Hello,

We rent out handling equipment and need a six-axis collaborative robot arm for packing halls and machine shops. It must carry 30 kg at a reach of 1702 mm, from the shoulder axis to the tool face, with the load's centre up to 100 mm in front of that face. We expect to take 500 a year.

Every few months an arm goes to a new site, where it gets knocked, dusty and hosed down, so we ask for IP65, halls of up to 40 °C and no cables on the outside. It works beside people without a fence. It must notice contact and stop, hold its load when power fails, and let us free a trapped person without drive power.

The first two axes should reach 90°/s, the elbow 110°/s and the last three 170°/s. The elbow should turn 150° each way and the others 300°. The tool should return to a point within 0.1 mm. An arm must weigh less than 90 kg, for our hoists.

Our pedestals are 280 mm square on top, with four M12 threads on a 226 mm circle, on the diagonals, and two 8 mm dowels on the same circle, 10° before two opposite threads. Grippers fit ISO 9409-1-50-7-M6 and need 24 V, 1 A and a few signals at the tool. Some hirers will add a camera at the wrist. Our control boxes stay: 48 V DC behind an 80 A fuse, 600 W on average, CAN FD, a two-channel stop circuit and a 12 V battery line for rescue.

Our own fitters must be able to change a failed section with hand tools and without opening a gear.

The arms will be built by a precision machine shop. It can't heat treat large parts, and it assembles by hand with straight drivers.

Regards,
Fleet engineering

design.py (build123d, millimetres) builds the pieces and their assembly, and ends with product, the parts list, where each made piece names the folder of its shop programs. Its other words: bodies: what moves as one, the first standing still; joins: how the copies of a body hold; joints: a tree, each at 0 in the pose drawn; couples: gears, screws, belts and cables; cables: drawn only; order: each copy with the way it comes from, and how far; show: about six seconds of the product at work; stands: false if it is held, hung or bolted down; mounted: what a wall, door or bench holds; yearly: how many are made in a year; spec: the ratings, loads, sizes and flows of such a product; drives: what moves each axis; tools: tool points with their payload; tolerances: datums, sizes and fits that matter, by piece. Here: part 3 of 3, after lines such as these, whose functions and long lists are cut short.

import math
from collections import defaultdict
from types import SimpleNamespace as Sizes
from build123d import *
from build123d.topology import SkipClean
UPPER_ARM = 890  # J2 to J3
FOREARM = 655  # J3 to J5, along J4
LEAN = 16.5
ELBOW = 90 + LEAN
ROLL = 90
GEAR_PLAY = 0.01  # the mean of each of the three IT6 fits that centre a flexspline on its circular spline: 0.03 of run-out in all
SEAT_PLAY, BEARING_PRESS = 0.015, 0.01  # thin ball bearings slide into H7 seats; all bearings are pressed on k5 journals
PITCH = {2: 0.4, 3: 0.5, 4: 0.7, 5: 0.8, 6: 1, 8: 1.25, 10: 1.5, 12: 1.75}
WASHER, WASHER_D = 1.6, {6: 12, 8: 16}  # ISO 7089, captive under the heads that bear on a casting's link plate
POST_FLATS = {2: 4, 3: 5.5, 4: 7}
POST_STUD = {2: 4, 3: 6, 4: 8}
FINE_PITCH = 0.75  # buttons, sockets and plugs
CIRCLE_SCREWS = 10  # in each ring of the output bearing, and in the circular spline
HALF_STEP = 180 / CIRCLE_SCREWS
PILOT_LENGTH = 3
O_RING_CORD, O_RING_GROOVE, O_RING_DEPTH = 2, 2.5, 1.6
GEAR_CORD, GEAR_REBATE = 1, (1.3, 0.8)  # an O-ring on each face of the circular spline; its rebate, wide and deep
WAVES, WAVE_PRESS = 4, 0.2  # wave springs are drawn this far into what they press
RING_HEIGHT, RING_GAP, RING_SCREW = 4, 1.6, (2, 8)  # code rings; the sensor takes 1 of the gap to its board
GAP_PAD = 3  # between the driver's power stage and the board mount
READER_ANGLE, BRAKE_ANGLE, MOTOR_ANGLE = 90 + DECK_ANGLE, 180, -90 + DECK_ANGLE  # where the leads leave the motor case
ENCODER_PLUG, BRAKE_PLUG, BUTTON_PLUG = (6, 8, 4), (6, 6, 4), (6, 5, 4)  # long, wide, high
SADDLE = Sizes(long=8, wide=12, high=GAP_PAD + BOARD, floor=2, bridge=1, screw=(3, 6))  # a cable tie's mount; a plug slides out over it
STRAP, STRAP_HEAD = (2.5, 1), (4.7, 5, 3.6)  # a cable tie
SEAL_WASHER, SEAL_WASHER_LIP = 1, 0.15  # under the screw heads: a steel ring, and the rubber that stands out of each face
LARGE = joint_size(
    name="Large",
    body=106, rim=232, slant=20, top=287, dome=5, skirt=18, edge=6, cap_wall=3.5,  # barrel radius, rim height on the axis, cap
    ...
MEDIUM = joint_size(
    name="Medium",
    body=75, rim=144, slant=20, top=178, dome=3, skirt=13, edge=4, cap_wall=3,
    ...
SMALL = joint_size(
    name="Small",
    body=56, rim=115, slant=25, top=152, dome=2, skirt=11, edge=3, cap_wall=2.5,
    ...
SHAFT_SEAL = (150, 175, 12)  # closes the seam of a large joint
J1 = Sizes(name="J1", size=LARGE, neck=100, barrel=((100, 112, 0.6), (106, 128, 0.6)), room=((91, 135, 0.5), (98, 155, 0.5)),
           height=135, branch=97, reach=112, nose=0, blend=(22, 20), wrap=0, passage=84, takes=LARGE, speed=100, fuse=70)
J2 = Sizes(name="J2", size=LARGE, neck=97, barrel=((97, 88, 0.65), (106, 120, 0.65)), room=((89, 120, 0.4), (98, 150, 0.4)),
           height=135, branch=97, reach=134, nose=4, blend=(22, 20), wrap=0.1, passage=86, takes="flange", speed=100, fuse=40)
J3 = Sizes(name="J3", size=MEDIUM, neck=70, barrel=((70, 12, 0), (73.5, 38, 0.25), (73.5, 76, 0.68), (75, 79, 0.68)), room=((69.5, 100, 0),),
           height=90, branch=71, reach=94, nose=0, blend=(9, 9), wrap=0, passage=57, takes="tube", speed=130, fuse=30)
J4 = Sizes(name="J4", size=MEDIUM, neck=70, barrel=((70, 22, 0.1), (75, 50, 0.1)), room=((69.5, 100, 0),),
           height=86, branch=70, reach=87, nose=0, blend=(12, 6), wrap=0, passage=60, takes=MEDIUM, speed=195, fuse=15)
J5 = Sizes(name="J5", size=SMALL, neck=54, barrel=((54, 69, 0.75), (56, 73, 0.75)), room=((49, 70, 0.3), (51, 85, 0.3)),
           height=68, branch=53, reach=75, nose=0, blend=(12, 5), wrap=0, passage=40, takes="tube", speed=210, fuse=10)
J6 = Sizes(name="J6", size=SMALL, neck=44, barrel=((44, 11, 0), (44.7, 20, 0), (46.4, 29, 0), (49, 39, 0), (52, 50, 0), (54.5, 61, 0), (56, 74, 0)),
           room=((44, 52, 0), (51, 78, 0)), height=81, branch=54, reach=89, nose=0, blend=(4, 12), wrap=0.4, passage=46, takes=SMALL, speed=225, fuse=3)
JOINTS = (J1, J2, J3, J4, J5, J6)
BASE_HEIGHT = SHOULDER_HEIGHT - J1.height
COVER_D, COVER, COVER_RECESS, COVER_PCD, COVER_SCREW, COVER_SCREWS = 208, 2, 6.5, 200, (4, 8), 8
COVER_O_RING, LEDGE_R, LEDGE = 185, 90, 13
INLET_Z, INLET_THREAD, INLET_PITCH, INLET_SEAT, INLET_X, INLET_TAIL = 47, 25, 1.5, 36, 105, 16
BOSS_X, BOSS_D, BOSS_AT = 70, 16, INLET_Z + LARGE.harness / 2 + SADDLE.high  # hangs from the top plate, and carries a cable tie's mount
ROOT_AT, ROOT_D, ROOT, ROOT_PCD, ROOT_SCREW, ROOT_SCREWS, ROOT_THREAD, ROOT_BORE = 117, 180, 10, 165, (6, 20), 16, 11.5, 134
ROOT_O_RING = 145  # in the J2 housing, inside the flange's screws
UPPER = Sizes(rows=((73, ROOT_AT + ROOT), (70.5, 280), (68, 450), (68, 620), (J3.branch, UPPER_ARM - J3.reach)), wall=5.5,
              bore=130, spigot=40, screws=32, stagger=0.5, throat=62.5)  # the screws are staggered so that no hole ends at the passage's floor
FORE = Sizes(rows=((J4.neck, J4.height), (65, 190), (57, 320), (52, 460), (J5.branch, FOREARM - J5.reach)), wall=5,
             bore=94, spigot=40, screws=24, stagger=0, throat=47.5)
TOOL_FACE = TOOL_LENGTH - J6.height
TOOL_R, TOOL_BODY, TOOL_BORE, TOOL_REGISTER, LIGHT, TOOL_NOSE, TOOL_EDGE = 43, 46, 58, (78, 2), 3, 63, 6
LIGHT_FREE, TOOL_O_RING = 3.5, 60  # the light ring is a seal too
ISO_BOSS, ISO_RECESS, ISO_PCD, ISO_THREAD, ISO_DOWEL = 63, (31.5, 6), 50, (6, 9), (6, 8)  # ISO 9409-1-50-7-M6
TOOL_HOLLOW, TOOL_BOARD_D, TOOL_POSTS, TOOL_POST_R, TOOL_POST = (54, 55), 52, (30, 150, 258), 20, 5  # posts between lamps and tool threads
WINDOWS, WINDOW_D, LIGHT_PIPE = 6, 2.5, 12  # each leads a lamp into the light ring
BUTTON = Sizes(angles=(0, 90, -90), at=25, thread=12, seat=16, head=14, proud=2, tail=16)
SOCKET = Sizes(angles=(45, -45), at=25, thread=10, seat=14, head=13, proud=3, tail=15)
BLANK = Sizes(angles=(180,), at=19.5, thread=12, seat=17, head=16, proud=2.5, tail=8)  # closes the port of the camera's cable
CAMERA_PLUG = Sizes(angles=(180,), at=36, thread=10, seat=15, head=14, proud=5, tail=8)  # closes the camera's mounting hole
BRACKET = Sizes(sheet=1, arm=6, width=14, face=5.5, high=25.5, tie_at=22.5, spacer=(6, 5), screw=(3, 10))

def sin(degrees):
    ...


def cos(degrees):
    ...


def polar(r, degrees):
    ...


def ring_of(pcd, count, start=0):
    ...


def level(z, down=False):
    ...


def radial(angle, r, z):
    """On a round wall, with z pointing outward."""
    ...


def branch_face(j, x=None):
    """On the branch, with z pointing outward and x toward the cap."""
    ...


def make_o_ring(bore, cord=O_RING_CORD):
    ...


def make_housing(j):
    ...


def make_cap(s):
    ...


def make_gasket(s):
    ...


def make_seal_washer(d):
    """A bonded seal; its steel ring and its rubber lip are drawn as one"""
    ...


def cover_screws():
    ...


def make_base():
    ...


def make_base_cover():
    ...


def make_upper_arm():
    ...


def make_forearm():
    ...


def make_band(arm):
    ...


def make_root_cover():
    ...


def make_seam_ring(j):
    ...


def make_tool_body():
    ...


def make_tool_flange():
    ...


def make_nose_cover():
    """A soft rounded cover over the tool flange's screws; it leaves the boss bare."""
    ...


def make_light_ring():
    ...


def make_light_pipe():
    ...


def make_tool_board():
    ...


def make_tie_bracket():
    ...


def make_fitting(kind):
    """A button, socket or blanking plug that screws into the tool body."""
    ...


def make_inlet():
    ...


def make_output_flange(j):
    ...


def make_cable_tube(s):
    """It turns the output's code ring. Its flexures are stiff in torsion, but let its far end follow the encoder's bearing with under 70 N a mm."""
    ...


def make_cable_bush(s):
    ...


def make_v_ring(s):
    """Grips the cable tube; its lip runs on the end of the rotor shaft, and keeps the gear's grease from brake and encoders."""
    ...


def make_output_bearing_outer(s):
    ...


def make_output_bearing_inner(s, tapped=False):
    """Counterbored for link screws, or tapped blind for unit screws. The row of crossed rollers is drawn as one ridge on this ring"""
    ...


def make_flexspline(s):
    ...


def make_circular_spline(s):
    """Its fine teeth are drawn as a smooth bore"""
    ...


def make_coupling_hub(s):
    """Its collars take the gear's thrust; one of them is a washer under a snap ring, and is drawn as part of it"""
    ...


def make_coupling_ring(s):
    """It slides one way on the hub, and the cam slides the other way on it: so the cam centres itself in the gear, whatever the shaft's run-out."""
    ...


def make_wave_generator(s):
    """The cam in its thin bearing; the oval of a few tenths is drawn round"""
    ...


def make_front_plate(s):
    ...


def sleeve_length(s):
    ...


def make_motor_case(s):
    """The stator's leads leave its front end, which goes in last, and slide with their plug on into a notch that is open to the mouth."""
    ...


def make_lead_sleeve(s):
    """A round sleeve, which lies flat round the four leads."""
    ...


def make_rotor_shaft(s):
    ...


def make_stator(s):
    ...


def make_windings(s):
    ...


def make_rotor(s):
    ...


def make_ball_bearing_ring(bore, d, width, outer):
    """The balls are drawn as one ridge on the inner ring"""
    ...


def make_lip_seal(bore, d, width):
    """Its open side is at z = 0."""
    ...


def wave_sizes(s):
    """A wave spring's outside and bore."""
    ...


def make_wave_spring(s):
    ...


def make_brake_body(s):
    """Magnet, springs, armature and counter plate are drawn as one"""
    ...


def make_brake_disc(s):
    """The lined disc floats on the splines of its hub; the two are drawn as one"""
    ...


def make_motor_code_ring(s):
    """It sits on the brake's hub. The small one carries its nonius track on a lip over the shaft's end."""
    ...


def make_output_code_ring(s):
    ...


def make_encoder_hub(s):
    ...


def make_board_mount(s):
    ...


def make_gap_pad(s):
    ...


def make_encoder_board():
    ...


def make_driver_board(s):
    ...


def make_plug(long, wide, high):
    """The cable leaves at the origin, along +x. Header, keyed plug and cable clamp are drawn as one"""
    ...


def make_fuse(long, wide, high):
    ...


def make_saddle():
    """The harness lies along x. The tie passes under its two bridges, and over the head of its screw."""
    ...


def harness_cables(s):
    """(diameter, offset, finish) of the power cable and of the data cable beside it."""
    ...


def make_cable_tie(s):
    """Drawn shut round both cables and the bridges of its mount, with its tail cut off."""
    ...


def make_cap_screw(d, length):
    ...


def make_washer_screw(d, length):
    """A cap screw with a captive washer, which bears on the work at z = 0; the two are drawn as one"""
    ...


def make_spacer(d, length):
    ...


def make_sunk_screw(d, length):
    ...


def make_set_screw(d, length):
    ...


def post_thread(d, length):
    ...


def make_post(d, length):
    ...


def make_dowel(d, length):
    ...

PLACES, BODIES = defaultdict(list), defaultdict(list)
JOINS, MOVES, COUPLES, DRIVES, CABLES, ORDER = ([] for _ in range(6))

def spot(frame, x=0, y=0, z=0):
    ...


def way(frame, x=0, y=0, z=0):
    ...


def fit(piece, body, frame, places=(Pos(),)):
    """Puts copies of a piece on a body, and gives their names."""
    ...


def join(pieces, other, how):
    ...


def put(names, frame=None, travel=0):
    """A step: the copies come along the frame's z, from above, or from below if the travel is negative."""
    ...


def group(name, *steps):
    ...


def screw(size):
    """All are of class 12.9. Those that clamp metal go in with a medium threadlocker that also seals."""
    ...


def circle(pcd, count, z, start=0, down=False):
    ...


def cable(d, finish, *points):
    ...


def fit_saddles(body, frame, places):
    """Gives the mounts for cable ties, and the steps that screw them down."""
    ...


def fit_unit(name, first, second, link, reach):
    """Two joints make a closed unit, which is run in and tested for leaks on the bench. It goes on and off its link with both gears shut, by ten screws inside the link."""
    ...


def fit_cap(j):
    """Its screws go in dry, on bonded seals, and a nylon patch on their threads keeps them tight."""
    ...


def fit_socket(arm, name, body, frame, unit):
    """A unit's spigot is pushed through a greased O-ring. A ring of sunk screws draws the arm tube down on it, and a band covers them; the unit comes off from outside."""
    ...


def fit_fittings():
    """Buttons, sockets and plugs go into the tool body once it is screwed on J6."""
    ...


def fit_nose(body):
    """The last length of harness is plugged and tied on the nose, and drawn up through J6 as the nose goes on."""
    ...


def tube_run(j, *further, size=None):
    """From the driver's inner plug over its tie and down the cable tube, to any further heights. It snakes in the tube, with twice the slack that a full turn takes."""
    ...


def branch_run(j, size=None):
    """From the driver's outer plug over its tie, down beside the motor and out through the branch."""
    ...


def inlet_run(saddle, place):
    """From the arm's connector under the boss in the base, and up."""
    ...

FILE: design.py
def harness(s, link, near, far, slack=None):
    """Power and data side by side, from one plug to the next; gives the steps that tie both ends. In a long link they bow out by `slack`.

    Each is a finished loose bundle of fine-stranded cores, whose plug clamps their ends and passes the cable tube; it is drawn as one cable
    """
    flip = math.copysign(1, near.frame.y_axis.direction.dot(far.frame.y_axis.direction) + 0.01)
    a, b = (Vector(spot(run.frame, run.rows[-1][1], 0, run.rows[-1][2])) for run in (near, far))
    across = (near.frame.y_axis.direction + far.frame.y_axis.direction * flip).normalized()
    for d, y, finish in harness_cables(s):
        start = [(body, near.frame, (x, y, z), (cos(heading), 0, sin(heading))) for body, x, z, heading in near.rows]
        end = [(body, far.frame, (x, flip * y, z), (-cos(heading), 0, -sin(heading))) for body, x, z, heading in far.rows[::-1]]
        bow = [(link, Pos(), tuple((a + b) / 2 + Vector(way(near.frame, *slack)) + across * y), tuple((b - a).normalized()))] if slack else []
        cable(d, finish, *start, *bow, *end)
    ties = [join(fit(f"{s.name} cable tie", run.rows[0][0], run.frame * run.tie, [Rot(0, 0, turn)]), run.holder, "tie") for run, turn in ((near, 0), (far, 90 - 90 * flip))]
    return [{"put": tie, "in_place": "tied"} for tie in ties]


def pose(j, frame, turn, body, output, angle=0, travel=360):
    """Sets a joint's frame, the frame of the face that it is screwed to, its two bodies, and its angle as drawn."""
    j.frame, j.face, j.body, j.output, j.pose, j.travel = frame, frame * Rot(0, 0, turn), body, output, angle, travel


def in_socket(j, length):
    """The frame of the housing at the far end of an arm tube."""
    return Pos(0, 0, length) * Rot(180, 0, 0) * branch_face(j, 0).inverse()


pose(J1, level(BASE_HEIGHT) * Rot(0, 0, 180), 180, "shoulder", "base")
pose(J2, J1.frame * branch_face(J1) * Rot(0, 0, LEAN), -LEAN, "upper arm", "shoulder", LEAN)
UPPER_FRAME = J2.frame * branch_face(J2, 0)
pose(J3, UPPER_FRAME * in_socket(J3, UPPER_ARM), -ELBOW, "upper arm", "elbow", -ELBOW, travel=170)

pose(J4, J3.face * branch_face(J4).inverse(), ROLL, "elbow", "forearm", ROLL)
FORE_FRAME = J4.face * level(J4.height, down=True).inverse()
pose(J5, FORE_FRAME * in_socket(J5, FOREARM), 0, "forearm", "wrist")
pose(J6, J5.face * branch_face(J6).inverse(), 180, "wrist", "tool")
TOOL = J6.face * level(0, down=True)
TOOL_BOARD = TOOL * level(TOOL_HOLLOW[1] - TOOL_POST) * Rot(180, 0, 0)


def fit_robot():
    """Shoulder, elbow and wrist are each bolted on the link that they drive or stand on; then the tubes join them, and the harness is drawn in."""
    floor, connector, boss = Pos(), radial(0, INLET_X, INLET_Z), Pos(BOSS_X, 0) * level(BOSS_AT, down=True)
    steps = fit_unit("shoulder unit", J1, J2, fit("Base", "base", floor), BASE_HEIGHT)
    saddle, saddle_steps = fit_saddles("base", floor, [boss])
    steps += [put(fit("Arm connector", "base", connector), connector, 40), *saddle_steps,
              put(fit("Root O-ring", "upper arm", UPPER_FRAME, [level(ROOT_AT - O_RING_DEPTH + O_RING_CORD / 2)]), UPPER_FRAME, 60),
              put(fit("Upper arm", "upper arm", UPPER_FRAME), UPPER_FRAME, 60),
              put(fit(screw(ROOT_SCREW), "upper arm", UPPER_FRAME, circle(ROOT_PCD, ROOT_SCREWS, ROOT_AT + ROOT)), UPPER_FRAME, 60),
              put(join(fit("Root cover", "upper arm", UPPER_FRAME, [level(J2.reach)]), ["Upper arm-1"], "press"), UPPER_FRAME, UPPER_ARM)]  # stretched on
    tool = fit("Tool body", "tool", TOOL)
    wrist = group("wrist and tool", *fit_unit("wrist unit", J6, J5, tool, TOOL_BODY), *fit_fittings(), *fit_nose(tool))
    elbow = group("elbow and forearm", *fit_unit("elbow unit", J4, J3, fit("Forearm", "forearm", FORE_FRAME), FOREARM))
    steps += fit_socket(UPPER, "Upper arm", "upper arm", UPPER_FRAME, elbow) + fit_socket(FORE, "Forearm", "forearm", FORE_FRAME, wrist)
    steps += harness(LARGE, "base", inlet_run(saddle, boss), tube_run(J1, -PILOT_LENGTH))
    steps += harness(LARGE, "shoulder", branch_run(J1), tube_run(J2))
    steps += harness(MEDIUM, "upper arm", branch_run(J2, MEDIUM), branch_run(J3), slack=(0, 0, 35))
    steps += harness(MEDIUM, "elbow", tube_run(J3), branch_run(J4), slack=(-1, 0, 0))
    steps += harness(SMALL, "forearm", tube_run(J4, -PILOT_LENGTH, size=SMALL), branch_run(J5), slack=(30, 0, 0))
    steps += harness(SMALL, "wrist", tube_run(J5, -PILOT_LENGTH), branch_run(J6))
    o_ring = fit("Base O-ring", "base", floor, [level(COVER_RECESS + O_RING_DEPTH - O_RING_CORD / 2)])
    cover = fit("Base cover", "base", floor, [level(COVER_RECESS - COVER)])
    screws = fit(screw(COVER_SCREW), "base", floor, [Pos(x, y) * level(COVER_RECESS - COVER, down=True) for x, y in cover_screws()])
    steps += [put(names, floor, -30) for names in (o_ring, cover, screws)]
    ORDER.extend(steps + [step for j in JOINTS for step in fit_cap(j)])


def copies(name, piece):
    return [place * piece for place in PLACES[name]]


fit_robot()

if __name__ == "__main__":
    assembly = Compound(children=[
        *copies("Base", make_base()),  # Base
        *copies("Base O-ring", make_o_ring(COVER_O_RING)),  # Base O-ring
        *copies("Base cover", make_base_cover()),  # Base cover
        *copies("Arm connector", make_inlet()),  # Arm connector
        *copies("J1 housing", make_housing(J1)),  # J1 housing
        *copies("J2 housing", make_housing(J2)),  # J2 housing
        *copies("J3 housing", make_housing(J3)),  # J3 housing
        *copies("J4 housing", make_housing(J4)),  # J4 housing
        *copies("J5 housing", make_housing(J5)),  # J5 housing
        *copies("J6 housing", make_housing(J6)),  # J6 housing
        *copies("Upper arm", make_upper_arm()),  # Upper arm
        *copies("Forearm", make_forearm()),  # Forearm
        *copies("Root cover", make_root_cover()),  # Root cover
        *copies("Upper arm band", make_band(UPPER)),  # Upper arm band
        *copies("Forearm band", make_band(FORE)),  # Forearm band
        *copies("Root O-ring", make_o_ring(ROOT_O_RING)),  # Root O-ring
        *copies("Upper arm O-ring", make_o_ring(UPPER.bore)),  # Upper arm O-ring
        *copies("Forearm O-ring", make_o_ring(FORE.bore)),  # Forearm O-ring
        *copies("Output seal", make_lip_seal(*SHAFT_SEAL)),  # Output seal
        *copies("Medium seam ring", make_seam_ring(J3)),  # Medium seam ring
        *copies("J5 seam ring", make_seam_ring(J5)),  # J5 seam ring
        *copies("J6 seam ring", make_seam_ring(J6)),  # J6 seam ring
        *copies("Large output flange", make_output_flange(J1)),  # Large output flange
        *copies("Medium output flange", make_output_flange(J3)),  # Medium output flange
        *copies("J5 output flange", make_output_flange(J5)),  # J5 output flange
        *copies("J6 output flange", make_output_flange(J6)),  # J6 output flange
        *copies("Large cable tube", make_cable_tube(LARGE)),  # Large cable tube
        *copies("Large cable bush", make_cable_bush(LARGE)),  # Large cable bush
        *copies("Large V-ring", make_v_ring(LARGE)),  # Large V-ring
        *copies("Large O-ring", make_o_ring(LARGE.o_ring)),  # Large O-ring
        *copies("Large output bearing outer ring", make_output_bearing_outer(LARGE)),  # Large output bearing outer ring
        *copies("Large output bearing inner ring", make_output_bearing_inner(LARGE)),  # Large output bearing inner ring
        *copies("Large output bearing tapped ring", make_output_bearing_inner(LARGE, tapped=True)),  # Large output bearing tapped ring
        *copies("Large flexspline", make_flexspline(LARGE)),  # Large flexspline
        *copies("Large circular spline", make_circular_spline(LARGE)),  # Large circular spline
        *copies("Large gear O-ring", make_o_ring(LARGE.gear_bore, GEAR_CORD)),  # Large gear O-ring
        *copies("Large wave generator", make_wave_generator(LARGE)),  # Large wave generator
        *copies("Large coupling ring", make_coupling_ring(LARGE)),  # Large coupling ring
        *copies("Large coupling hub", make_coupling_hub(LARGE)),  # Large coupling hub
        *copies("Large front plate", make_front_plate(LARGE)),  # Large front plate
        *copies("Large shaft seal", make_lip_seal(*LARGE.ball[:2], LARGE.seal_width)),  # Large shaft seal
        *copies("Large motor case", make_motor_case(LARGE)),  # Large motor case
        *copies("Large lead sleeve", make_lead_sleeve(LARGE)),  # Large lead sleeve
        *copies("Large stator", make_stator(LARGE)),  # Large stator
        *copies("Large windings", make_windings(LARGE)),  # Large windings
        *copies("Large rotor", make_rotor(LARGE)),  # Large rotor
        *copies("Large rotor shaft", make_rotor_shaft(LARGE)),  # Large rotor shaft
        *copies("Large ball bearing outer ring", make_ball_bearing_ring(*LARGE.ball, outer=True)),  # Large ball bearing outer ring
        *copies("Large ball bearing inner ring", make_ball_bearing_ring(*LARGE.ball, outer=False)),  # Large ball bearing inner ring
        *copies("Large wave spring", make_wave_spring(LARGE)),  # Large wave spring
        *copies("Large brake body", make_brake_body(LARGE)),  # Large brake body
        *copies("Large brake disc", make_brake_disc(LARGE)),  # Large brake disc
        *copies("Large motor code ring", make_motor_code_ring(LARGE)),  # Large motor code ring
        *copies("Large output code ring", make_output_code_ring(LARGE)),  # Large output code ring
        *copies("Large encoder hub", make_encoder_hub(LARGE)),  # Large encoder hub
        *copies("Large encoder bearing outer ring", make_ball_bearing_ring(*LARGE.hub_ball, outer=True)),  # Large encoder bearing outer ring
        *copies("Large encoder bearing inner ring", make_ball_bearing_ring(*LARGE.hub_ball, outer=False)),  # Large encoder bearing inner ring
        *copies("Large board mount", make_board_mount(LARGE)),  # Large board mount
        *copies("Large gap pad", make_gap_pad(LARGE)),  # Large gap pad
        *copies("Large driver board", make_driver_board(LARGE)),  # Large driver board
        *copies("Large power plug", make_plug(*LARGE.plug)),  # Large power plug
        *copies("Large motor plug", make_plug(*LARGE.motor_plug)),  # Large motor plug
        *copies("Large cable tie", make_cable_tie(LARGE)),  # Large cable tie
        *copies("Large cap gasket", make_gasket(LARGE)),  # Large cap gasket
        *copies("Large cap", make_cap(LARGE)),  # Large cap
        *copies("Medium cable tube", make_cable_tube(MEDIUM)),  # Medium cable tube
        *copies("Medium cable bush", make_cable_bush(MEDIUM)),  # Medium cable bush
        *copies("Medium V-ring", make_v_ring(MEDIUM)),  # Medium V-ring
        *copies("Medium O-ring", make_o_ring(MEDIUM.o_ring)),  # Medium O-ring
        *copies("Medium output bearing outer ring", make_output_bearing_outer(MEDIUM)),  # Medium output bearing outer ring
        *copies("Medium output bearing inner ring", make_output_bearing_inner(MEDIUM)),  # Medium output bearing inner ring
        *copies("Medium output bearing tapped ring", make_output_bearing_inner(MEDIUM, tapped=True)),  # Medium output bearing tapped ring
        *copies("Medium flexspline", make_flexspline(MEDIUM)),  # Medium flexspline
        *copies("Medium circular spline", make_circular_spline(MEDIUM)),  # Medium circular spline
        *copies("Medium gear O-ring", make_o_ring(MEDIUM.gear_bore, GEAR_CORD)),  # Medium gear O-ring
        *copies("Medium wave generator", make_wave_generator(MEDIUM)),  # Medium wave generator
        *copies("Medium coupling ring", make_coupling_ring(MEDIUM)),  # Medium coupling ring
        *copies("Medium coupling hub", make_coupling_hub(MEDIUM)),  # Medium coupling hub
        *copies("Medium front plate", make_front_plate(MEDIUM)),  # Medium front plate
        *copies("Medium shaft seal", make_lip_seal(*MEDIUM.ball[:2], MEDIUM.seal_width)),  # Medium shaft seal
        *copies("Medium motor case", make_motor_case(MEDIUM)),  # Medium motor case
        *copies("Medium lead sleeve", make_lead_sleeve(MEDIUM)),  # Medium lead sleeve
        *copies("Medium stator", make_stator(MEDIUM)),  # Medium stator
        *copies("Medium windings", make_windings(MEDIUM)),  # Medium windings
        *copies("Medium rotor", make_rotor(MEDIUM)),  # Medium rotor
        *copies("Medium rotor shaft", make_rotor_shaft(MEDIUM)),  # Medium rotor shaft
        *copies("Medium ball bearing outer ring", make_ball_bearing_ring(*MEDIUM.ball, outer=True)),  # Medium ball bearing outer ring
        *copies("Medium ball bearing inner ring", make_ball_bearing_ring(*MEDIUM.ball, outer=False)),  # Medium ball bearing inner ring
        *copies("Medium wave spring", make_wave_spring(MEDIUM)),  # Medium wave spring
        *copies("Medium brake body", make_brake_body(MEDIUM)),  # Medium brake body
        *copies("Medium brake disc", make_brake_disc(MEDIUM)),  # Medium brake disc
        *copies("Medium motor code ring", make_motor_code_ring(MEDIUM)),  # Medium motor code ring
        *copies("Medium output code ring", make_output_code_ring(MEDIUM)),  # Medium output code ring
        *copies("Medium encoder hub", make_encoder_hub(MEDIUM)),  # Medium encoder hub
        *copies("Medium encoder bearing outer ring", make_ball_bearing_ring(*MEDIUM.hub_ball, outer=True)),  # Medium encoder bearing outer ring
        *copies("Medium encoder bearing inner ring", make_ball_bearing_ring(*MEDIUM.hub_ball, outer=False)),  # Medium encoder bearing inner ring
        *copies("Medium board mount", make_board_mount(MEDIUM)),  # Medium board mount
        *copies("Medium gap pad", make_gap_pad(MEDIUM)),  # Medium gap pad
        *copies("Medium driver board", make_driver_board(MEDIUM)),  # Medium driver board
        *copies("Medium power plug", make_plug(*MEDIUM.plug)),  # Medium power plug
        *copies("Medium motor plug", make_plug(*MEDIUM.motor_plug)),  # Medium motor plug
        *copies("Medium cable tie", make_cable_tie(MEDIUM)),  # Medium cable tie
        *copies("Medium cap gasket", make_gasket(MEDIUM)),  # Medium cap gasket
        *copies("Medium cap", make_cap(MEDIUM)),  # Medium cap
        *copies("Small cable tube", make_cable_tube(SMALL)),  # Small cable tube
        *copies("Small cable bush", make_cable_bush(SMALL)),  # Small cable bush
        *copies("Small V-ring", make_v_ring(SMALL)),  # Small V-ring
        *copies("Small O-ring", make_o_ring(SMALL.o_ring)),  # Small O-ring
        *copies("Small output bearing outer ring", make_output_bearing_outer(SMALL)),  # Small output bearing outer ring
        *copies("Small output bearing inner ring", make_output_bearing_inner(SMALL)),  # Small output bearing inner ring
        *copies("Small output bearing tapped ring", make_output_bearing_inner(SMALL, tapped=True)),  # Small output bearing tapped ring
        *copies("Small flexspline", make_flexspline(SMALL)),  # Small flexspline
        *copies("Small circular spline", make_circular_spline(SMALL)),  # Small circular spline
        *copies("Small gear O-ring", make_o_ring(SMALL.gear_bore, GEAR_CORD)),  # Small gear O-ring
        *copies("Small wave generator", make_wave_generator(SMALL)),  # Small wave generator
        *copies("Small coupling ring", make_coupling_ring(SMALL)),  # Small coupling ring
        *copies("Small coupling hub", make_coupling_hub(SMALL)),  # Small coupling hub
        *copies("Small front plate", make_front_plate(SMALL)),  # Small front plate
        *copies("Small shaft seal", make_lip_seal(*SMALL.ball[:2], SMALL.seal_width)),  # Small shaft seal
        *copies("Small motor case", make_motor_case(SMALL)),  # Small motor case
        *copies("Small lead sleeve", make_lead_sleeve(SMALL)),  # Small lead sleeve
        *copies("Small stator", make_stator(SMALL)),  # Small stator
        *copies("Small windings", make_windings(SMALL)),  # Small windings
        *copies("Small rotor", make_rotor(SMALL)),  # Small rotor
        *copies("Small rotor shaft", make_rotor_shaft(SMALL)),  # Small rotor shaft
        *copies("Small ball bearing outer ring", make_ball_bearing_ring(*SMALL.ball, outer=True)),  # Small ball bearing outer ring
        *copies("Small ball bearing inner ring", make_ball_bearing_ring(*SMALL.ball, outer=False)),  # Small ball bearing inner ring
        *copies("Small wave spring", make_wave_spring(SMALL)),  # Small wave spring
        *copies("Small brake body", make_brake_body(SMALL)),  # Small brake body
        *copies("Small brake disc", make_brake_disc(SMALL)),  # Small brake disc
        *copies("Small motor code ring", make_motor_code_ring(SMALL)),  # Small motor code ring
        *copies("Small output code ring", make_output_code_ring(SMALL)),  # Small output code ring
        *copies("Small encoder hub", make_encoder_hub(SMALL)),  # Small encoder hub
        *copies("Small encoder bearing outer ring", make_ball_bearing_ring(*SMALL.hub_ball, outer=True)),  # Small encoder bearing outer ring
        *copies("Small encoder bearing inner ring", make_ball_bearing_ring(*SMALL.hub_ball, outer=False)),  # Small encoder bearing inner ring
        *copies("Small board mount", make_board_mount(SMALL)),  # Small board mount
        *copies("Small gap pad", make_gap_pad(SMALL)),  # Small gap pad
        *copies("Small driver board", make_driver_board(SMALL)),  # Small driver board
        *copies("Small power plug", make_plug(*SMALL.plug)),  # Small power plug
        *copies("Small motor plug", make_plug(*SMALL.motor_plug)),  # Small motor plug
        *copies("Small cable tie", make_cable_tie(SMALL)),  # Small cable tie
        *copies("Small cap gasket", make_gasket(SMALL)),  # Small cap gasket
        *copies("Small cap", make_cap(SMALL)),  # Small cap
        *copies("Sealing washer M3", make_seal_washer(3)),  # Sealing washer M3
        *copies("Sealing washer M4", make_seal_washer(4)),  # Sealing washer M4
        *copies("Encoder board", make_encoder_board()),  # Encoder board
        *copies("Medium encoder board", make_encoder_board()),  # Medium encoder board
        *copies("Encoder plug", make_plug(*ENCODER_PLUG)),  # Encoder plug
        *copies("Brake plug", make_plug(*BRAKE_PLUG)),  # Brake plug
        *copies("Fuse 70 A", make_fuse(*LARGE.fuse)),  # Fuse 70 A
        *copies("Fuse 40 A", make_fuse(*LARGE.fuse)),  # Fuse 40 A
        *copies("Fuse 30 A", make_fuse(*MEDIUM.fuse)),  # Fuse 30 A
        *copies("Fuse 15 A", make_fuse(*MEDIUM.fuse)),  # Fuse 15 A
        *copies("Fuse 10 A", make_fuse(*SMALL.fuse)),  # Fuse 10 A
        *copies("Fuse 3 A", make_fuse(*SMALL.fuse)),  # Fuse 3 A
        *copies("Cable tie mount", make_saddle()),  # Cable tie mount
        *copies("Tool body", make_tool_body()),  # Tool body
        *copies("Tool O-ring", make_o_ring(TOOL_O_RING)),  # Tool O-ring
        *copies("Light ring", make_light_ring()),  # Light ring
        *copies("Light pipe", make_light_pipe()),  # Light pipe
        *copies("Tool flange", make_tool_flange()),  # Tool flange
        *copies("Nose cover", make_nose_cover()),  # Nose cover
        *copies("Tool board", make_tool_board()),  # Tool board
        *copies("Tie bracket", make_tie_bracket()),  # Tie bracket
        *copies("Spacer 6x5", make_spacer(*BRACKET.spacer)),  # Spacer 6x5
        *copies("Tool power plug", make_plug(*SMALL.plug)),  # Tool power plug
        *copies("Button plug", make_plug(*BUTTON_PLUG)),  # Button plug
        *copies("Socket plug", make_plug(*ENCODER_PLUG)),  # Socket plug
        *copies("Tool button", make_fitting(BUTTON)),  # Tool button
        *copies("Tool socket", make_fitting(SOCKET)),  # Tool socket
        *copies("Blanking plug", make_fitting(BLANK)),  # Blanking plug
        *copies("Camera plug", make_fitting(CAMERA_PLUG)),  # Camera plug
        *copies("Screw M2x4", make_cap_screw(2, 4)),  # Screw M2x4
        *copies("Screw M2x6", make_cap_screw(2, 6)),  # Screw M2x6
        *copies("Screw M2x20", make_cap_screw(2, 20)),  # Screw M2x20
        *copies("Screw M3x4", make_cap_screw(3, 4)),  # Screw M3x4
        *copies("Screw M3x8", make_cap_screw(3, 8)),  # Screw M3x8
        *copies("Screw M3x10", make_cap_screw(3, 10)),  # Screw M3x10
        *copies("Screw M3x16", make_cap_screw(3, 16)),  # Screw M3x16
        *copies("Screw M3x22", make_cap_screw(3, 22)),  # Screw M3x22
        *copies("Screw M4x8", make_cap_screw(4, 8)),  # Screw M4x8
        *copies("Screw M4x10", make_cap_screw(4, 10)),  # Screw M4x10
        *copies("Screw M4x12", make_cap_screw(4, 12)),  # Screw M4x12
        *copies("Screw M4x20", make_cap_screw(4, 20)),  # Screw M4x20
        *copies("Screw M4x25", make_cap_screw(4, 25)),  # Screw M4x25
        *copies("Screw M4x30", make_cap_screw(4, 30)),  # Screw M4x30
        *copies("Screw M5x22", make_cap_screw(5, 22)),  # Screw M5x22
        *copies("Screw M6x12", make_cap_screw(6, 12)),  # Screw M6x12
        *copies("Screw M6x20", make_cap_screw(6, 20)),  # Screw M6x20
        *copies("Screw M6x30", make_cap_screw(6, 30)),  # Screw M6x30
        *copies("Screw M6x40", make_cap_screw(6, 40)),  # Screw M6x40
        *copies("Screw M8x50", make_cap_screw(8, 50)),  # Screw M8x50
        *copies("Screw M10x20", make_cap_screw(10, 20)),  # Screw M10x20
        *copies("Screw M12x25", make_cap_screw(12, 25)),  # Screw M12x25
        *copies("Washer screw M6x30", make_washer_screw(6, 30)),  # Washer screw M6x30
        *copies("Washer screw M8x50", make_washer_screw(8, 50)),  # Washer screw M8x50
        *copies("Sunk screw M3x6", make_sunk_screw(3, 6)),  # Sunk screw M3x6
        *copies("Sunk screw M4x12", make_sunk_screw(4, 12)),  # Sunk screw M4x12
        *copies("Set screw M2x8", make_set_screw(*RING_SCREW)),  # Set screw M2x8
        *copies("Standoff M2x6", make_post(2, 6)),  # Standoff M2x6
        *copies("Standoff M3x5", make_post(3, 5)),  # Standoff M3x5
        *copies("Standoff M3x10", make_post(3, 10)),  # Standoff M3x10
        *copies("Standoff M3x20", make_post(3, 20)),  # Standoff M3x20
        *copies("Standoff M3x50", make_post(3, 50)),  # Standoff M3x50
        *copies("Standoff M3x55", make_post(3, 55)),  # Standoff M3x55
        *copies("Standoff M4x25", make_post(4, 25)),  # Standoff M4x25
        *copies("Standoff M4x45", make_post(4, 45)),  # Standoff M4x45
        *copies("Standoff M4x75", make_post(4, 75)),  # Standoff M4x75
        *copies("Dowel 4x8", make_dowel(4, 8)),  # Dowel 4x8
        *copies("Dowel 5x10", make_dowel(5, 10)),  # Dowel 5x10
        *copies("Dowel 6x20", make_dowel(6, 20)),  # Dowel 6x20
    ])


def made(name, material, finish, **more):
    return {name: {"folder": name.lower().replace(" ", "_"), "material": material, "finish": finish, **more}}


def bought(name, label, material, finish, grams, **more):
    return {name: {"bought": label, "material": material, "finish": finish, "grams": grams, **more}}


def thread(d, pitch, start, end, male=True):
    return {"male": male, "d": d, "pitch": pitch, "from": [0, 0, start], "to": [0, 0, end]}


def joint_pieces(s):
    """What the two joints of one size share."""
    size, grams = s.name, {name: row[(LARGE, MEDIUM, SMALL).index(s)] for name, row in GRAMS.items()}
    # The output bearings and the gears' flanges are made to order, and have no catalogue's sizes.
    roller = "bolted crossed roller bearing {} x {} x {}, sealed, static {} kN".format(*s.bearing, s.static)
    ball, hub_ball = ("thin section bearing {} x {} x {}, radial".format(*sizes) for sizes in (s.ball, s.hub_ball))
    gear = f"strain wave reducer, cup component set {s.gear}, {s.ratio} to 1, {s.gear_torque[0]} N m average, {s.gear_torque[1]} N m peak, with Oldham coupling"
    motor = f"frameless torque motor {s.stator} x {s.stack}, bore {s.rotor_bore}, {s.motor_torque} N m at {s.running:.0f} A, 48 V, leads at the front, with thermistor"
    brake = "slim spring-applied power-off friction brake {} x {}, {} N m, for holding and emergency stops, 12 V, 15 ohm".format(*s.brake)
    code_ring = f"magnetic code ring {s.ring_d}, bore {{}}, axial nonius track, absolute 19 bit"
    pieces = {f"{size} O-ring": {"bought": f"ORING {s.o_ring}x{O_RING_CORD}"}, f"{size} gear O-ring": {"bought": f"ORING {s.gear_bore}x{GEAR_CORD}"}}
    for name, material, finish in (
            ("cap", "PC-ABS", CAP_COLOUR), ("cap gasket", "foam", "black rubber"), ("cable tube", "stainless steel 304", "stainless steel"),
            ("front plate", "aluminium 6061-T6", "aluminium"), ("motor case", "aluminium 6061-T6", "aluminium"), ("rotor shaft", "alloy steel 42CrMo4", "steel"),
            ("encoder hub", "stainless steel 303", "stainless steel"), ("board mount", "aluminium 6061-T6", "aluminium"), ("driver board", "FR4", "green")):
        pieces |= made(f"{size} {name}", material, finish)
    for name, label, material, finish in (
            ("output bearing outer ring", roller, "bearing steel", "ground steel"), ("output bearing inner ring", roller, "bearing steel", "ground steel"),
            ("ball bearing outer ring", ball, "bearing steel", "ground steel"), ("ball bearing inner ring", ball, "bearing steel", "ground steel"),
            ("encoder bearing outer ring", hub_ball, "bearing steel", "ground steel"), ("encoder bearing inner ring", hub_ball, "bearing steel", "ground steel"),
            ("flexspline", gear, "alloy steel", "bright steel"), ("circular spline", gear, "cast iron", "grey steel"), ("wave generator", gear, "bearing steel", "bright steel"),
            ("coupling ring", gear, "alloy steel", "blackened steel"), ("coupling hub", gear, "alloy steel", "bright steel"),
            ("stator", motor, "laminated silicon steel", "steel"), ("windings", motor, "copper, potted", "copper"), ("rotor", motor, "steel ring with neodymium magnets", "nickel"),
            ("brake body", brake, "steel and copper", "zinc steel"), ("brake disc", brake, "steel with friction lining", "blackened steel"),
            ("motor code ring", code_ring.format(s.seat_d), "steel with bonded ferrite", "blackened steel"),
            ("shaft seal", f"rotary shaft seal {s.ball[0]} x {s.ball[1]} x {s.seal_width}, type A, nbr", "rubber", "black rubber"),
            ("lead sleeve", f"rubber cable sleeve for three leads of {s.phase_wire} and a pair, {sleeve_length(s):g} long", "rubber", "black rubber"),
            ("V-ring", f"V-ring seal for a shaft of {s.tube[0]}, type A, nbr", "rubber", "black rubber"),
            ("cable bush", f"rubber grommet bush for a bore of {s.tube[0] - 2 * s.tube[1]:g}, push-in", "rubber", "black rubber"),
            ("gap pad", f"thermal gap pad {s.pad[0]} x {s.pad[1]} x {GAP_PAD}, 6 W/mK, putty-soft, insulating, self-adhesive", "silicone", "#7fa6c9 plastic"),
            ("power plug", f"keyed right-angle header with plug, {s.plug[1]} wide, two contacts of {s.amps} A and five for signals", "PA6", "black plastic"),
            ("motor plug", f"keyed right-angle header with plug, {s.motor_plug[1]} wide, three contacts of {s.amps} A", "PA6", "orange plastic")):
        pieces |= bought(f"{size} {name}", label, material, finish, grams[name])
    d = s.unit_screw[0]
    tapped = [{**thread(d, PITCH[d], 0, 0, False), "from": [x, y, 0], "to": [x, y, s.unit_thread]} for x, y in ring_of(s.inner_pcd, CIRCLE_SCREWS, HALF_STEP)]
    pieces |= bought(f"{size} output bearing tapped ring", roller, "bearing steel", "ground steel", grams["output bearing tapped ring"], threads=tapped)
    pieces |= bought(f"{size} cable tie", f"cable tie {STRAP[0]} x 100, nylon, 80 N", "PA6", "white plastic", grams["cable tie"], flexible=True)
    for j in (j for j in JOINTS if j.size is s):
        pieces |= bought(f"Fuse {j.fuse} A", "surface-mount fuse {} x {} x {}, {} A, 72 V DC".format(*s.fuse, j.fuse), "ceramic", "white", grams["fuse"])
    grub = {**thread(RING_SCREW[0], PITCH[RING_SCREW[0]], 0, 0, False), "from": [*polar(s.ring_d / 2, BRAKE_ANGLE), RING_HEIGHT / 2], "to": [*polar(s.hub_ball[0] / 2, BRAKE_ANGLE), RING_HEIGHT / 2]}
    pieces |= bought(f"{size} output code ring", code_ring.format(s.hub_ball[0]), "steel with bonded ferrite", "blackened steel", grams["output code ring"], threads=[grub])
    spring = "wave spring washer {:g} x {:g} x {w.sheet}, {} waves, {w.free} high, {w.newtons} N at {w.height}".format(*wave_sizes(s), WAVES, w=s.wave)
    return pieces | bought(f"{size} wave spring", spring, "spring steel", "steel", grams["wave spring"], flexible=True)


def all_pieces():
    """The nine castings come from the foundry heat treated to T6."""
    pieces = made("Base", "aluminium A356", BASE_COLOUR, inside="aluminium") | made("Base cover", "aluminium 5052-H32", "aluminium")
    for name in [f"{j.name} housing" for j in JOINTS] + ["Upper arm", "Forearm"]:
        pieces |= made(name, "aluminium A356", ARM_COLOUR)
    for name in ("Large", "Medium", "J5", "J6"):
        pieces |= made(f"{name} output flange", "aluminium 7075-T6", "aluminium")
    for name in ("Root cover", "Upper arm band", "Forearm band", "Medium seam ring", "J5 seam ring", "J6 seam ring"):
        pieces |= made(name, "rubber NBR", "black rubber")
    for s in (LARGE, MEDIUM, SMALL):
        pieces |= joint_pieces(s)
    pieces |= made("Tool body", "aluminium 6061-T6", BASE_COLOUR) | made("Tool flange", "aluminium 7075-T6", "aluminium") | made("Light ring", "silicone", "#d8dde2 translucent plastic")
    pieces |= made("Nose cover", "rubber NBR", "#989ca2 plastic") | made("Encoder board", "FR4", "green") | made("Tool board", "FR4", "green")
    pieces |= made("Tie bracket", "stainless steel 304", "stainless steel") | made("Medium encoder board", "FR4", "green")
    pieces |= bought("Cable tie mount", f"cable tie mount {SADDLE.wide} x {SADDLE.long}, low, for a countersunk screw M{SADDLE.screw[0]}, nylon", "PA6", "white plastic", 0.3)
    pieces |= bought("Spacer {}x{}".format(*BRACKET.spacer), "aluminium round spacer M3 x {1}, plain, outside {0}".format(*BRACKET.spacer), "aluminium", "aluminium", 0.27)
    for (d, length), grams in ((LARGE.unit_screw, 28), (MEDIUM.unit_screw, 10.5)):
        pieces |= bought(f"Washer screw M{d}x{length}", f"socket cap screw M{d} x {length}, class 12.9, with captive hardened washer", "steel", "blackened steel", grams,
                         threads=[thread(d, PITCH[d], WASHER - length + 2 * d + 12, WASHER - length)])
    pieces |= bought("Output seal", "rotary shaft seal {} x {} x {}, type A, nbr".format(*SHAFT_SEAL), "rubber", "black rubber", 110)
    pieces |= bought("Light pipe", f"light pipe {WINDOW_D} x {LIGHT_PIPE}", "acrylic", "clear", 0.07)
    pieces |= {"Base O-ring": {"bought": f"ORING {COVER_O_RING}x{O_RING_CORD}"}, "Tool O-ring": {"bought": f"ORING {TOOL_O_RING}x{O_RING_CORD}"}}
    pieces |= {"Upper arm O-ring": {"bought": f"ORING {UPPER.bore}x{O_RING_CORD}"}, "Forearm O-ring": {"bought": f"ORING {FORE.bore}x{O_RING_CORD}"}}
    pieces |= {"Root O-ring": {"bought": f"ORING {ROOT_O_RING}x{O_RING_CORD}"}}
    for name, label, grams in (("Encoder plug", "right-angle header with plug, 8 ways, 2 A", 0.3), ("Brake plug", "right-angle header with plug, 4 ways, 2 A", 0.2),
                               ("Socket plug", "straight header with plug, 8 ways, 2 A", 0.3), ("Button plug", "straight header with plug, 2 ways, 2 A", 0.2)):
        pieces |= bought(name, f"keyed {label}", "PA6", "white plastic", grams)
    pieces |= bought("Tool power plug", f"keyed straight header with plug, {SMALL.plug[1]} wide, two contacts of {SMALL.amps} A and five for signals", "PA6", "black plastic", GRAMS["power plug"][2])
    for name, kind, label, finish, grams in (("Tool button", BUTTON, "sealed push button M12, 24 V, IP67", "#b4b8bd plastic", 7),
                                             ("Tool socket", SOCKET, "sealed panel socket M8, 8 ways, 24 V 1.5 A, IP67", "black plastic", 4),
                                             ("Blanking plug", BLANK, "sealed screw plug M12 x 0.75", "black plastic", 1.6),
                                             ("Camera plug", CAMERA_PLUG, "sealed screw plug M10 x 0.75", "#989ca2 plastic", 1.5)):
        pieces |= bought(name, label, "PA6", finish, grams, threads=[thread(kind.thread, FINE_PITCH, 0, -kind.tail)])
    pieces |= bought("Arm connector", "hybrid panel connector M25, 48 V 80 A, bus and stop circuit, IP67", "zinc", "nickel", 70, threads=[thread(INLET_THREAD, INLET_PITCH, 0, -INLET_TAIL)])
    for d in (3, 4):
        pieces |= bought(f"Sealing washer M{d}", f"bonded seal M{d}, {d} x {d + 3} x {SEAL_WASHER}, nitrile in a steel ring", "rubber", "black rubber", 0.1)
    for name in PLACES:
        kind, _, size = name.rpartition(" ")
        if kind in STANDARDS:
            pieces[name] = {"bought": f"{STANDARDS[kind]} {size}", "finish": "steel" if kind == "Dowel" else "blackened steel"}
        elif kind == "Standoff":
            d, length = map(int, size[1:].split("x"))
            pieces |= bought(name, f"male-female hexagon standoff M{d} x {length} + {POST_STUD[d]}, {POST_FLATS[d]} across flats, steel", "steel", "zinc steel",
                             round(0.0068 * POST_FLATS[d] ** 2 * length, 1),
                             threads=[thread(d, PITCH[d], -1.5 * PITCH[d], -POST_STUD[d]), thread(d, PITCH[d], length, length - post_thread(d, length), False)])
    return pieces


def gear_tolerances():
    """The seats that centre a flexspline on its circular spline are held to IT6 about their drawn sizes."""
    seat = lambda d, z, size, **more: {"at": [round(d / 2, 3), 0, z], "size": size, **more}
    tolerances = {}
    for j in JOINTS:
        s = j.size
        middle = s.bearing_at + s.bearing[2] / 2
        tolerances[f"{j.name} housing"] = {"features": [
            seat(s.bearing[1] + GEAR_PLAY, middle, "JS6"), seat(s.gear_bore, s.spline_at - PILOT_LENGTH / 2, "JS6", position=0.02)]}
        tolerances[f"{j.name if s is SMALL else s.name} output flange"] = {"features": [
            seat(s.bearing[0] + BEARING_PRESS, middle, "js6"), seat(s.boss_bore - GEAR_PLAY, s.cup_at + PILOT_LENGTH / 2, "js6", position=0.02)]}
    return tolerances


ARM_COLOUR, BASE_COLOUR, CAP_COLOUR = "#86807d paint", "#989ca2 paint", "#303032 plastic"
STANDARDS = {"Screw": "ISO4762", "Sunk screw": "ISO10642", "Set screw": "ISO4026", "Dowel": "ISO2338"}

GRAMS = {  # of the bought pieces in a large, a medium and a small joint
    "output bearing outer ring": (1900, 660, 180), "output bearing inner ring": (1500, 580, 150), "output bearing tapped ring": (1580, 620, 160),
    "ball bearing outer ring": (23, 10, 2.9), "ball bearing inner ring": (32, 13, 3.9), "flexspline": (590, 300, 77), "circular spline": (1500, 630, 155),
    "wave generator": (960, 470, 105), "coupling ring": (185, 88, 19), "coupling hub": (355, 170, 41), "stator": (2000, 630, 250), "windings": (240, 160, 37),
    "rotor": (770, 230, 94), "shaft seal": (14, 4.4, 1.9), "motor code ring": (34, 24, 10),
    "output code ring": (63, 46, 17), "power plug": (10, 4.5, 1.5), "motor plug": (8, 3.8, 1.6), "lead sleeve": (0.4, 0.16, 0.11),
    "wave spring": (3.6, 1.5, 0.53), "V-ring": (2.8, 2.3, 0.88), "cable bush": (0.8, 0.6, 0.4),
    "brake body": (950, 400, 140), "brake disc": (114, 52, 23), "gap pad": (7.7, 6.3, 3.4),
    "encoder bearing outer ring": (14, 3.4, 2.4), "encoder bearing inner ring": (19, 4.6, 3.2), "cable tie": (0.21, 0.19, 0.18), "fuse": (1.8, 0.5, 0.13),
}

product = {
    "name": "Techman collaborative robot arm",
    "yearly": 500,
    "stands": False,
    "mounted": ["Base-1"],
    "pieces": all_pieces(),
    "tolerances": gear_tolerances(),
    "bodies": dict(BODIES),
    "joins": JOINS,
    "joints": MOVES,
    "couples": COUPLES,
    "drives": DRIVES,
    "tools": [{"on": "Tool flange-1", "at": spot(TOOL, z=TOOL_FACE), "payload_kg": 30}],
    # Rails. 48 V: from the control box through the arm connector, then from driver to driver in the black cable
    #   (the controller allows 70 A to J1, 65 A to J2, 35 A to J3, 25 A to J4, 12 A to J5, 8 A to J6 and 1 A to the tool), with its return.
    #   Each length has a fuse at its start: 80 A in the box and 70 A on J1's driver for the cores of 8 mm2, 40 A on J2's and 30 A on J3's for those of 3.3 mm2,
    #   and 15 A on J4's, 10 A on J5's and 3 A on J6's for those of 1.3 mm2. All are insulated with PTFE.
    #   The braking resistor is in the box; the earth contact is bonded to the connector's shell, and so to the base.
    #   12 V, 1 A; 5 V, 0.3 A and 3.3 V, 0.2 A: made on each driver for its gates and brake, its encoders and its logic. 24 V, 1.5 A: made on the tool board, with a fuse of 2 A before the sockets.
    #   Rescue, 12 V, 2 A: from the box's battery while its release button is held, in the green cable. It feeds logic and brake switches but no bridge,
    #   so that the hand unit can free one joint at a time with the stop pressed or the mains off.
    # Motors: the three-phase bridge of the joint's own driver, by the red, yellow and blue leads
    #   (at rated and at peak torque 53 and 82 A rms large, 32 and 50 A medium, 9 and 22 A small).
    #   The thermistor in each winding reports by the grey pair.
    # Brakes: a low-side switch on each driver, by the red and black leads to the coil: 0.8 A to release, then pulsed down to 2.5 W.
    #   Without current the springs set the brake.
    # Encoders: each encoder board reads both code rings and reports to its driver by the white lead.
    # Bus (CAN FD, every node on a crystal) and stop circuit: the green cable, in a chain through all six drivers to the tool board. The stop button is on the
    #   control box's hand unit. The drivers halt the arm; 0.5 s later the box's safety relay opens the two channels that feed gate drivers and brakes,
    #   and its contactors cut the 48 V (stop category 1). If the power fails in motion, the brakes stop the arm by friction.
    # Tool: three buttons and two sockets (three inputs, three outputs with freewheel diodes, RS-485 with a TVS array at its socket, 24 V) reach the tool board by the grey leads.
    "cables": CABLES,
    "order": ORDER,
    "show": [
        {"move": {"J1": 45, "J2": -50, "J3": 20, "J4": 90, "J5": -60, "J6": 90}, "seconds": 1.6},
        {"move": {"J2": -25, "J3": 15, "J5": -80}, "seconds": 0.8},
        {"move": {"J1": -70, "J6": -270}, "seconds": 1.8},
        {"move": {"J2": -55, "J3": 40, "J5": -75}, "seconds": 0.8},
        {"move": {"J1": 0, "J2": 0, "J3": 0, "J4": 0, "J5": 0, "J6": 0}, "seconds": 1.6}],
    "spec": {"grams": 85700, "volts": 48, "watts": 600, "ip": 65, "mates": [["Tool flange-1", f"PCD {ISO_PCD}"]]},
}
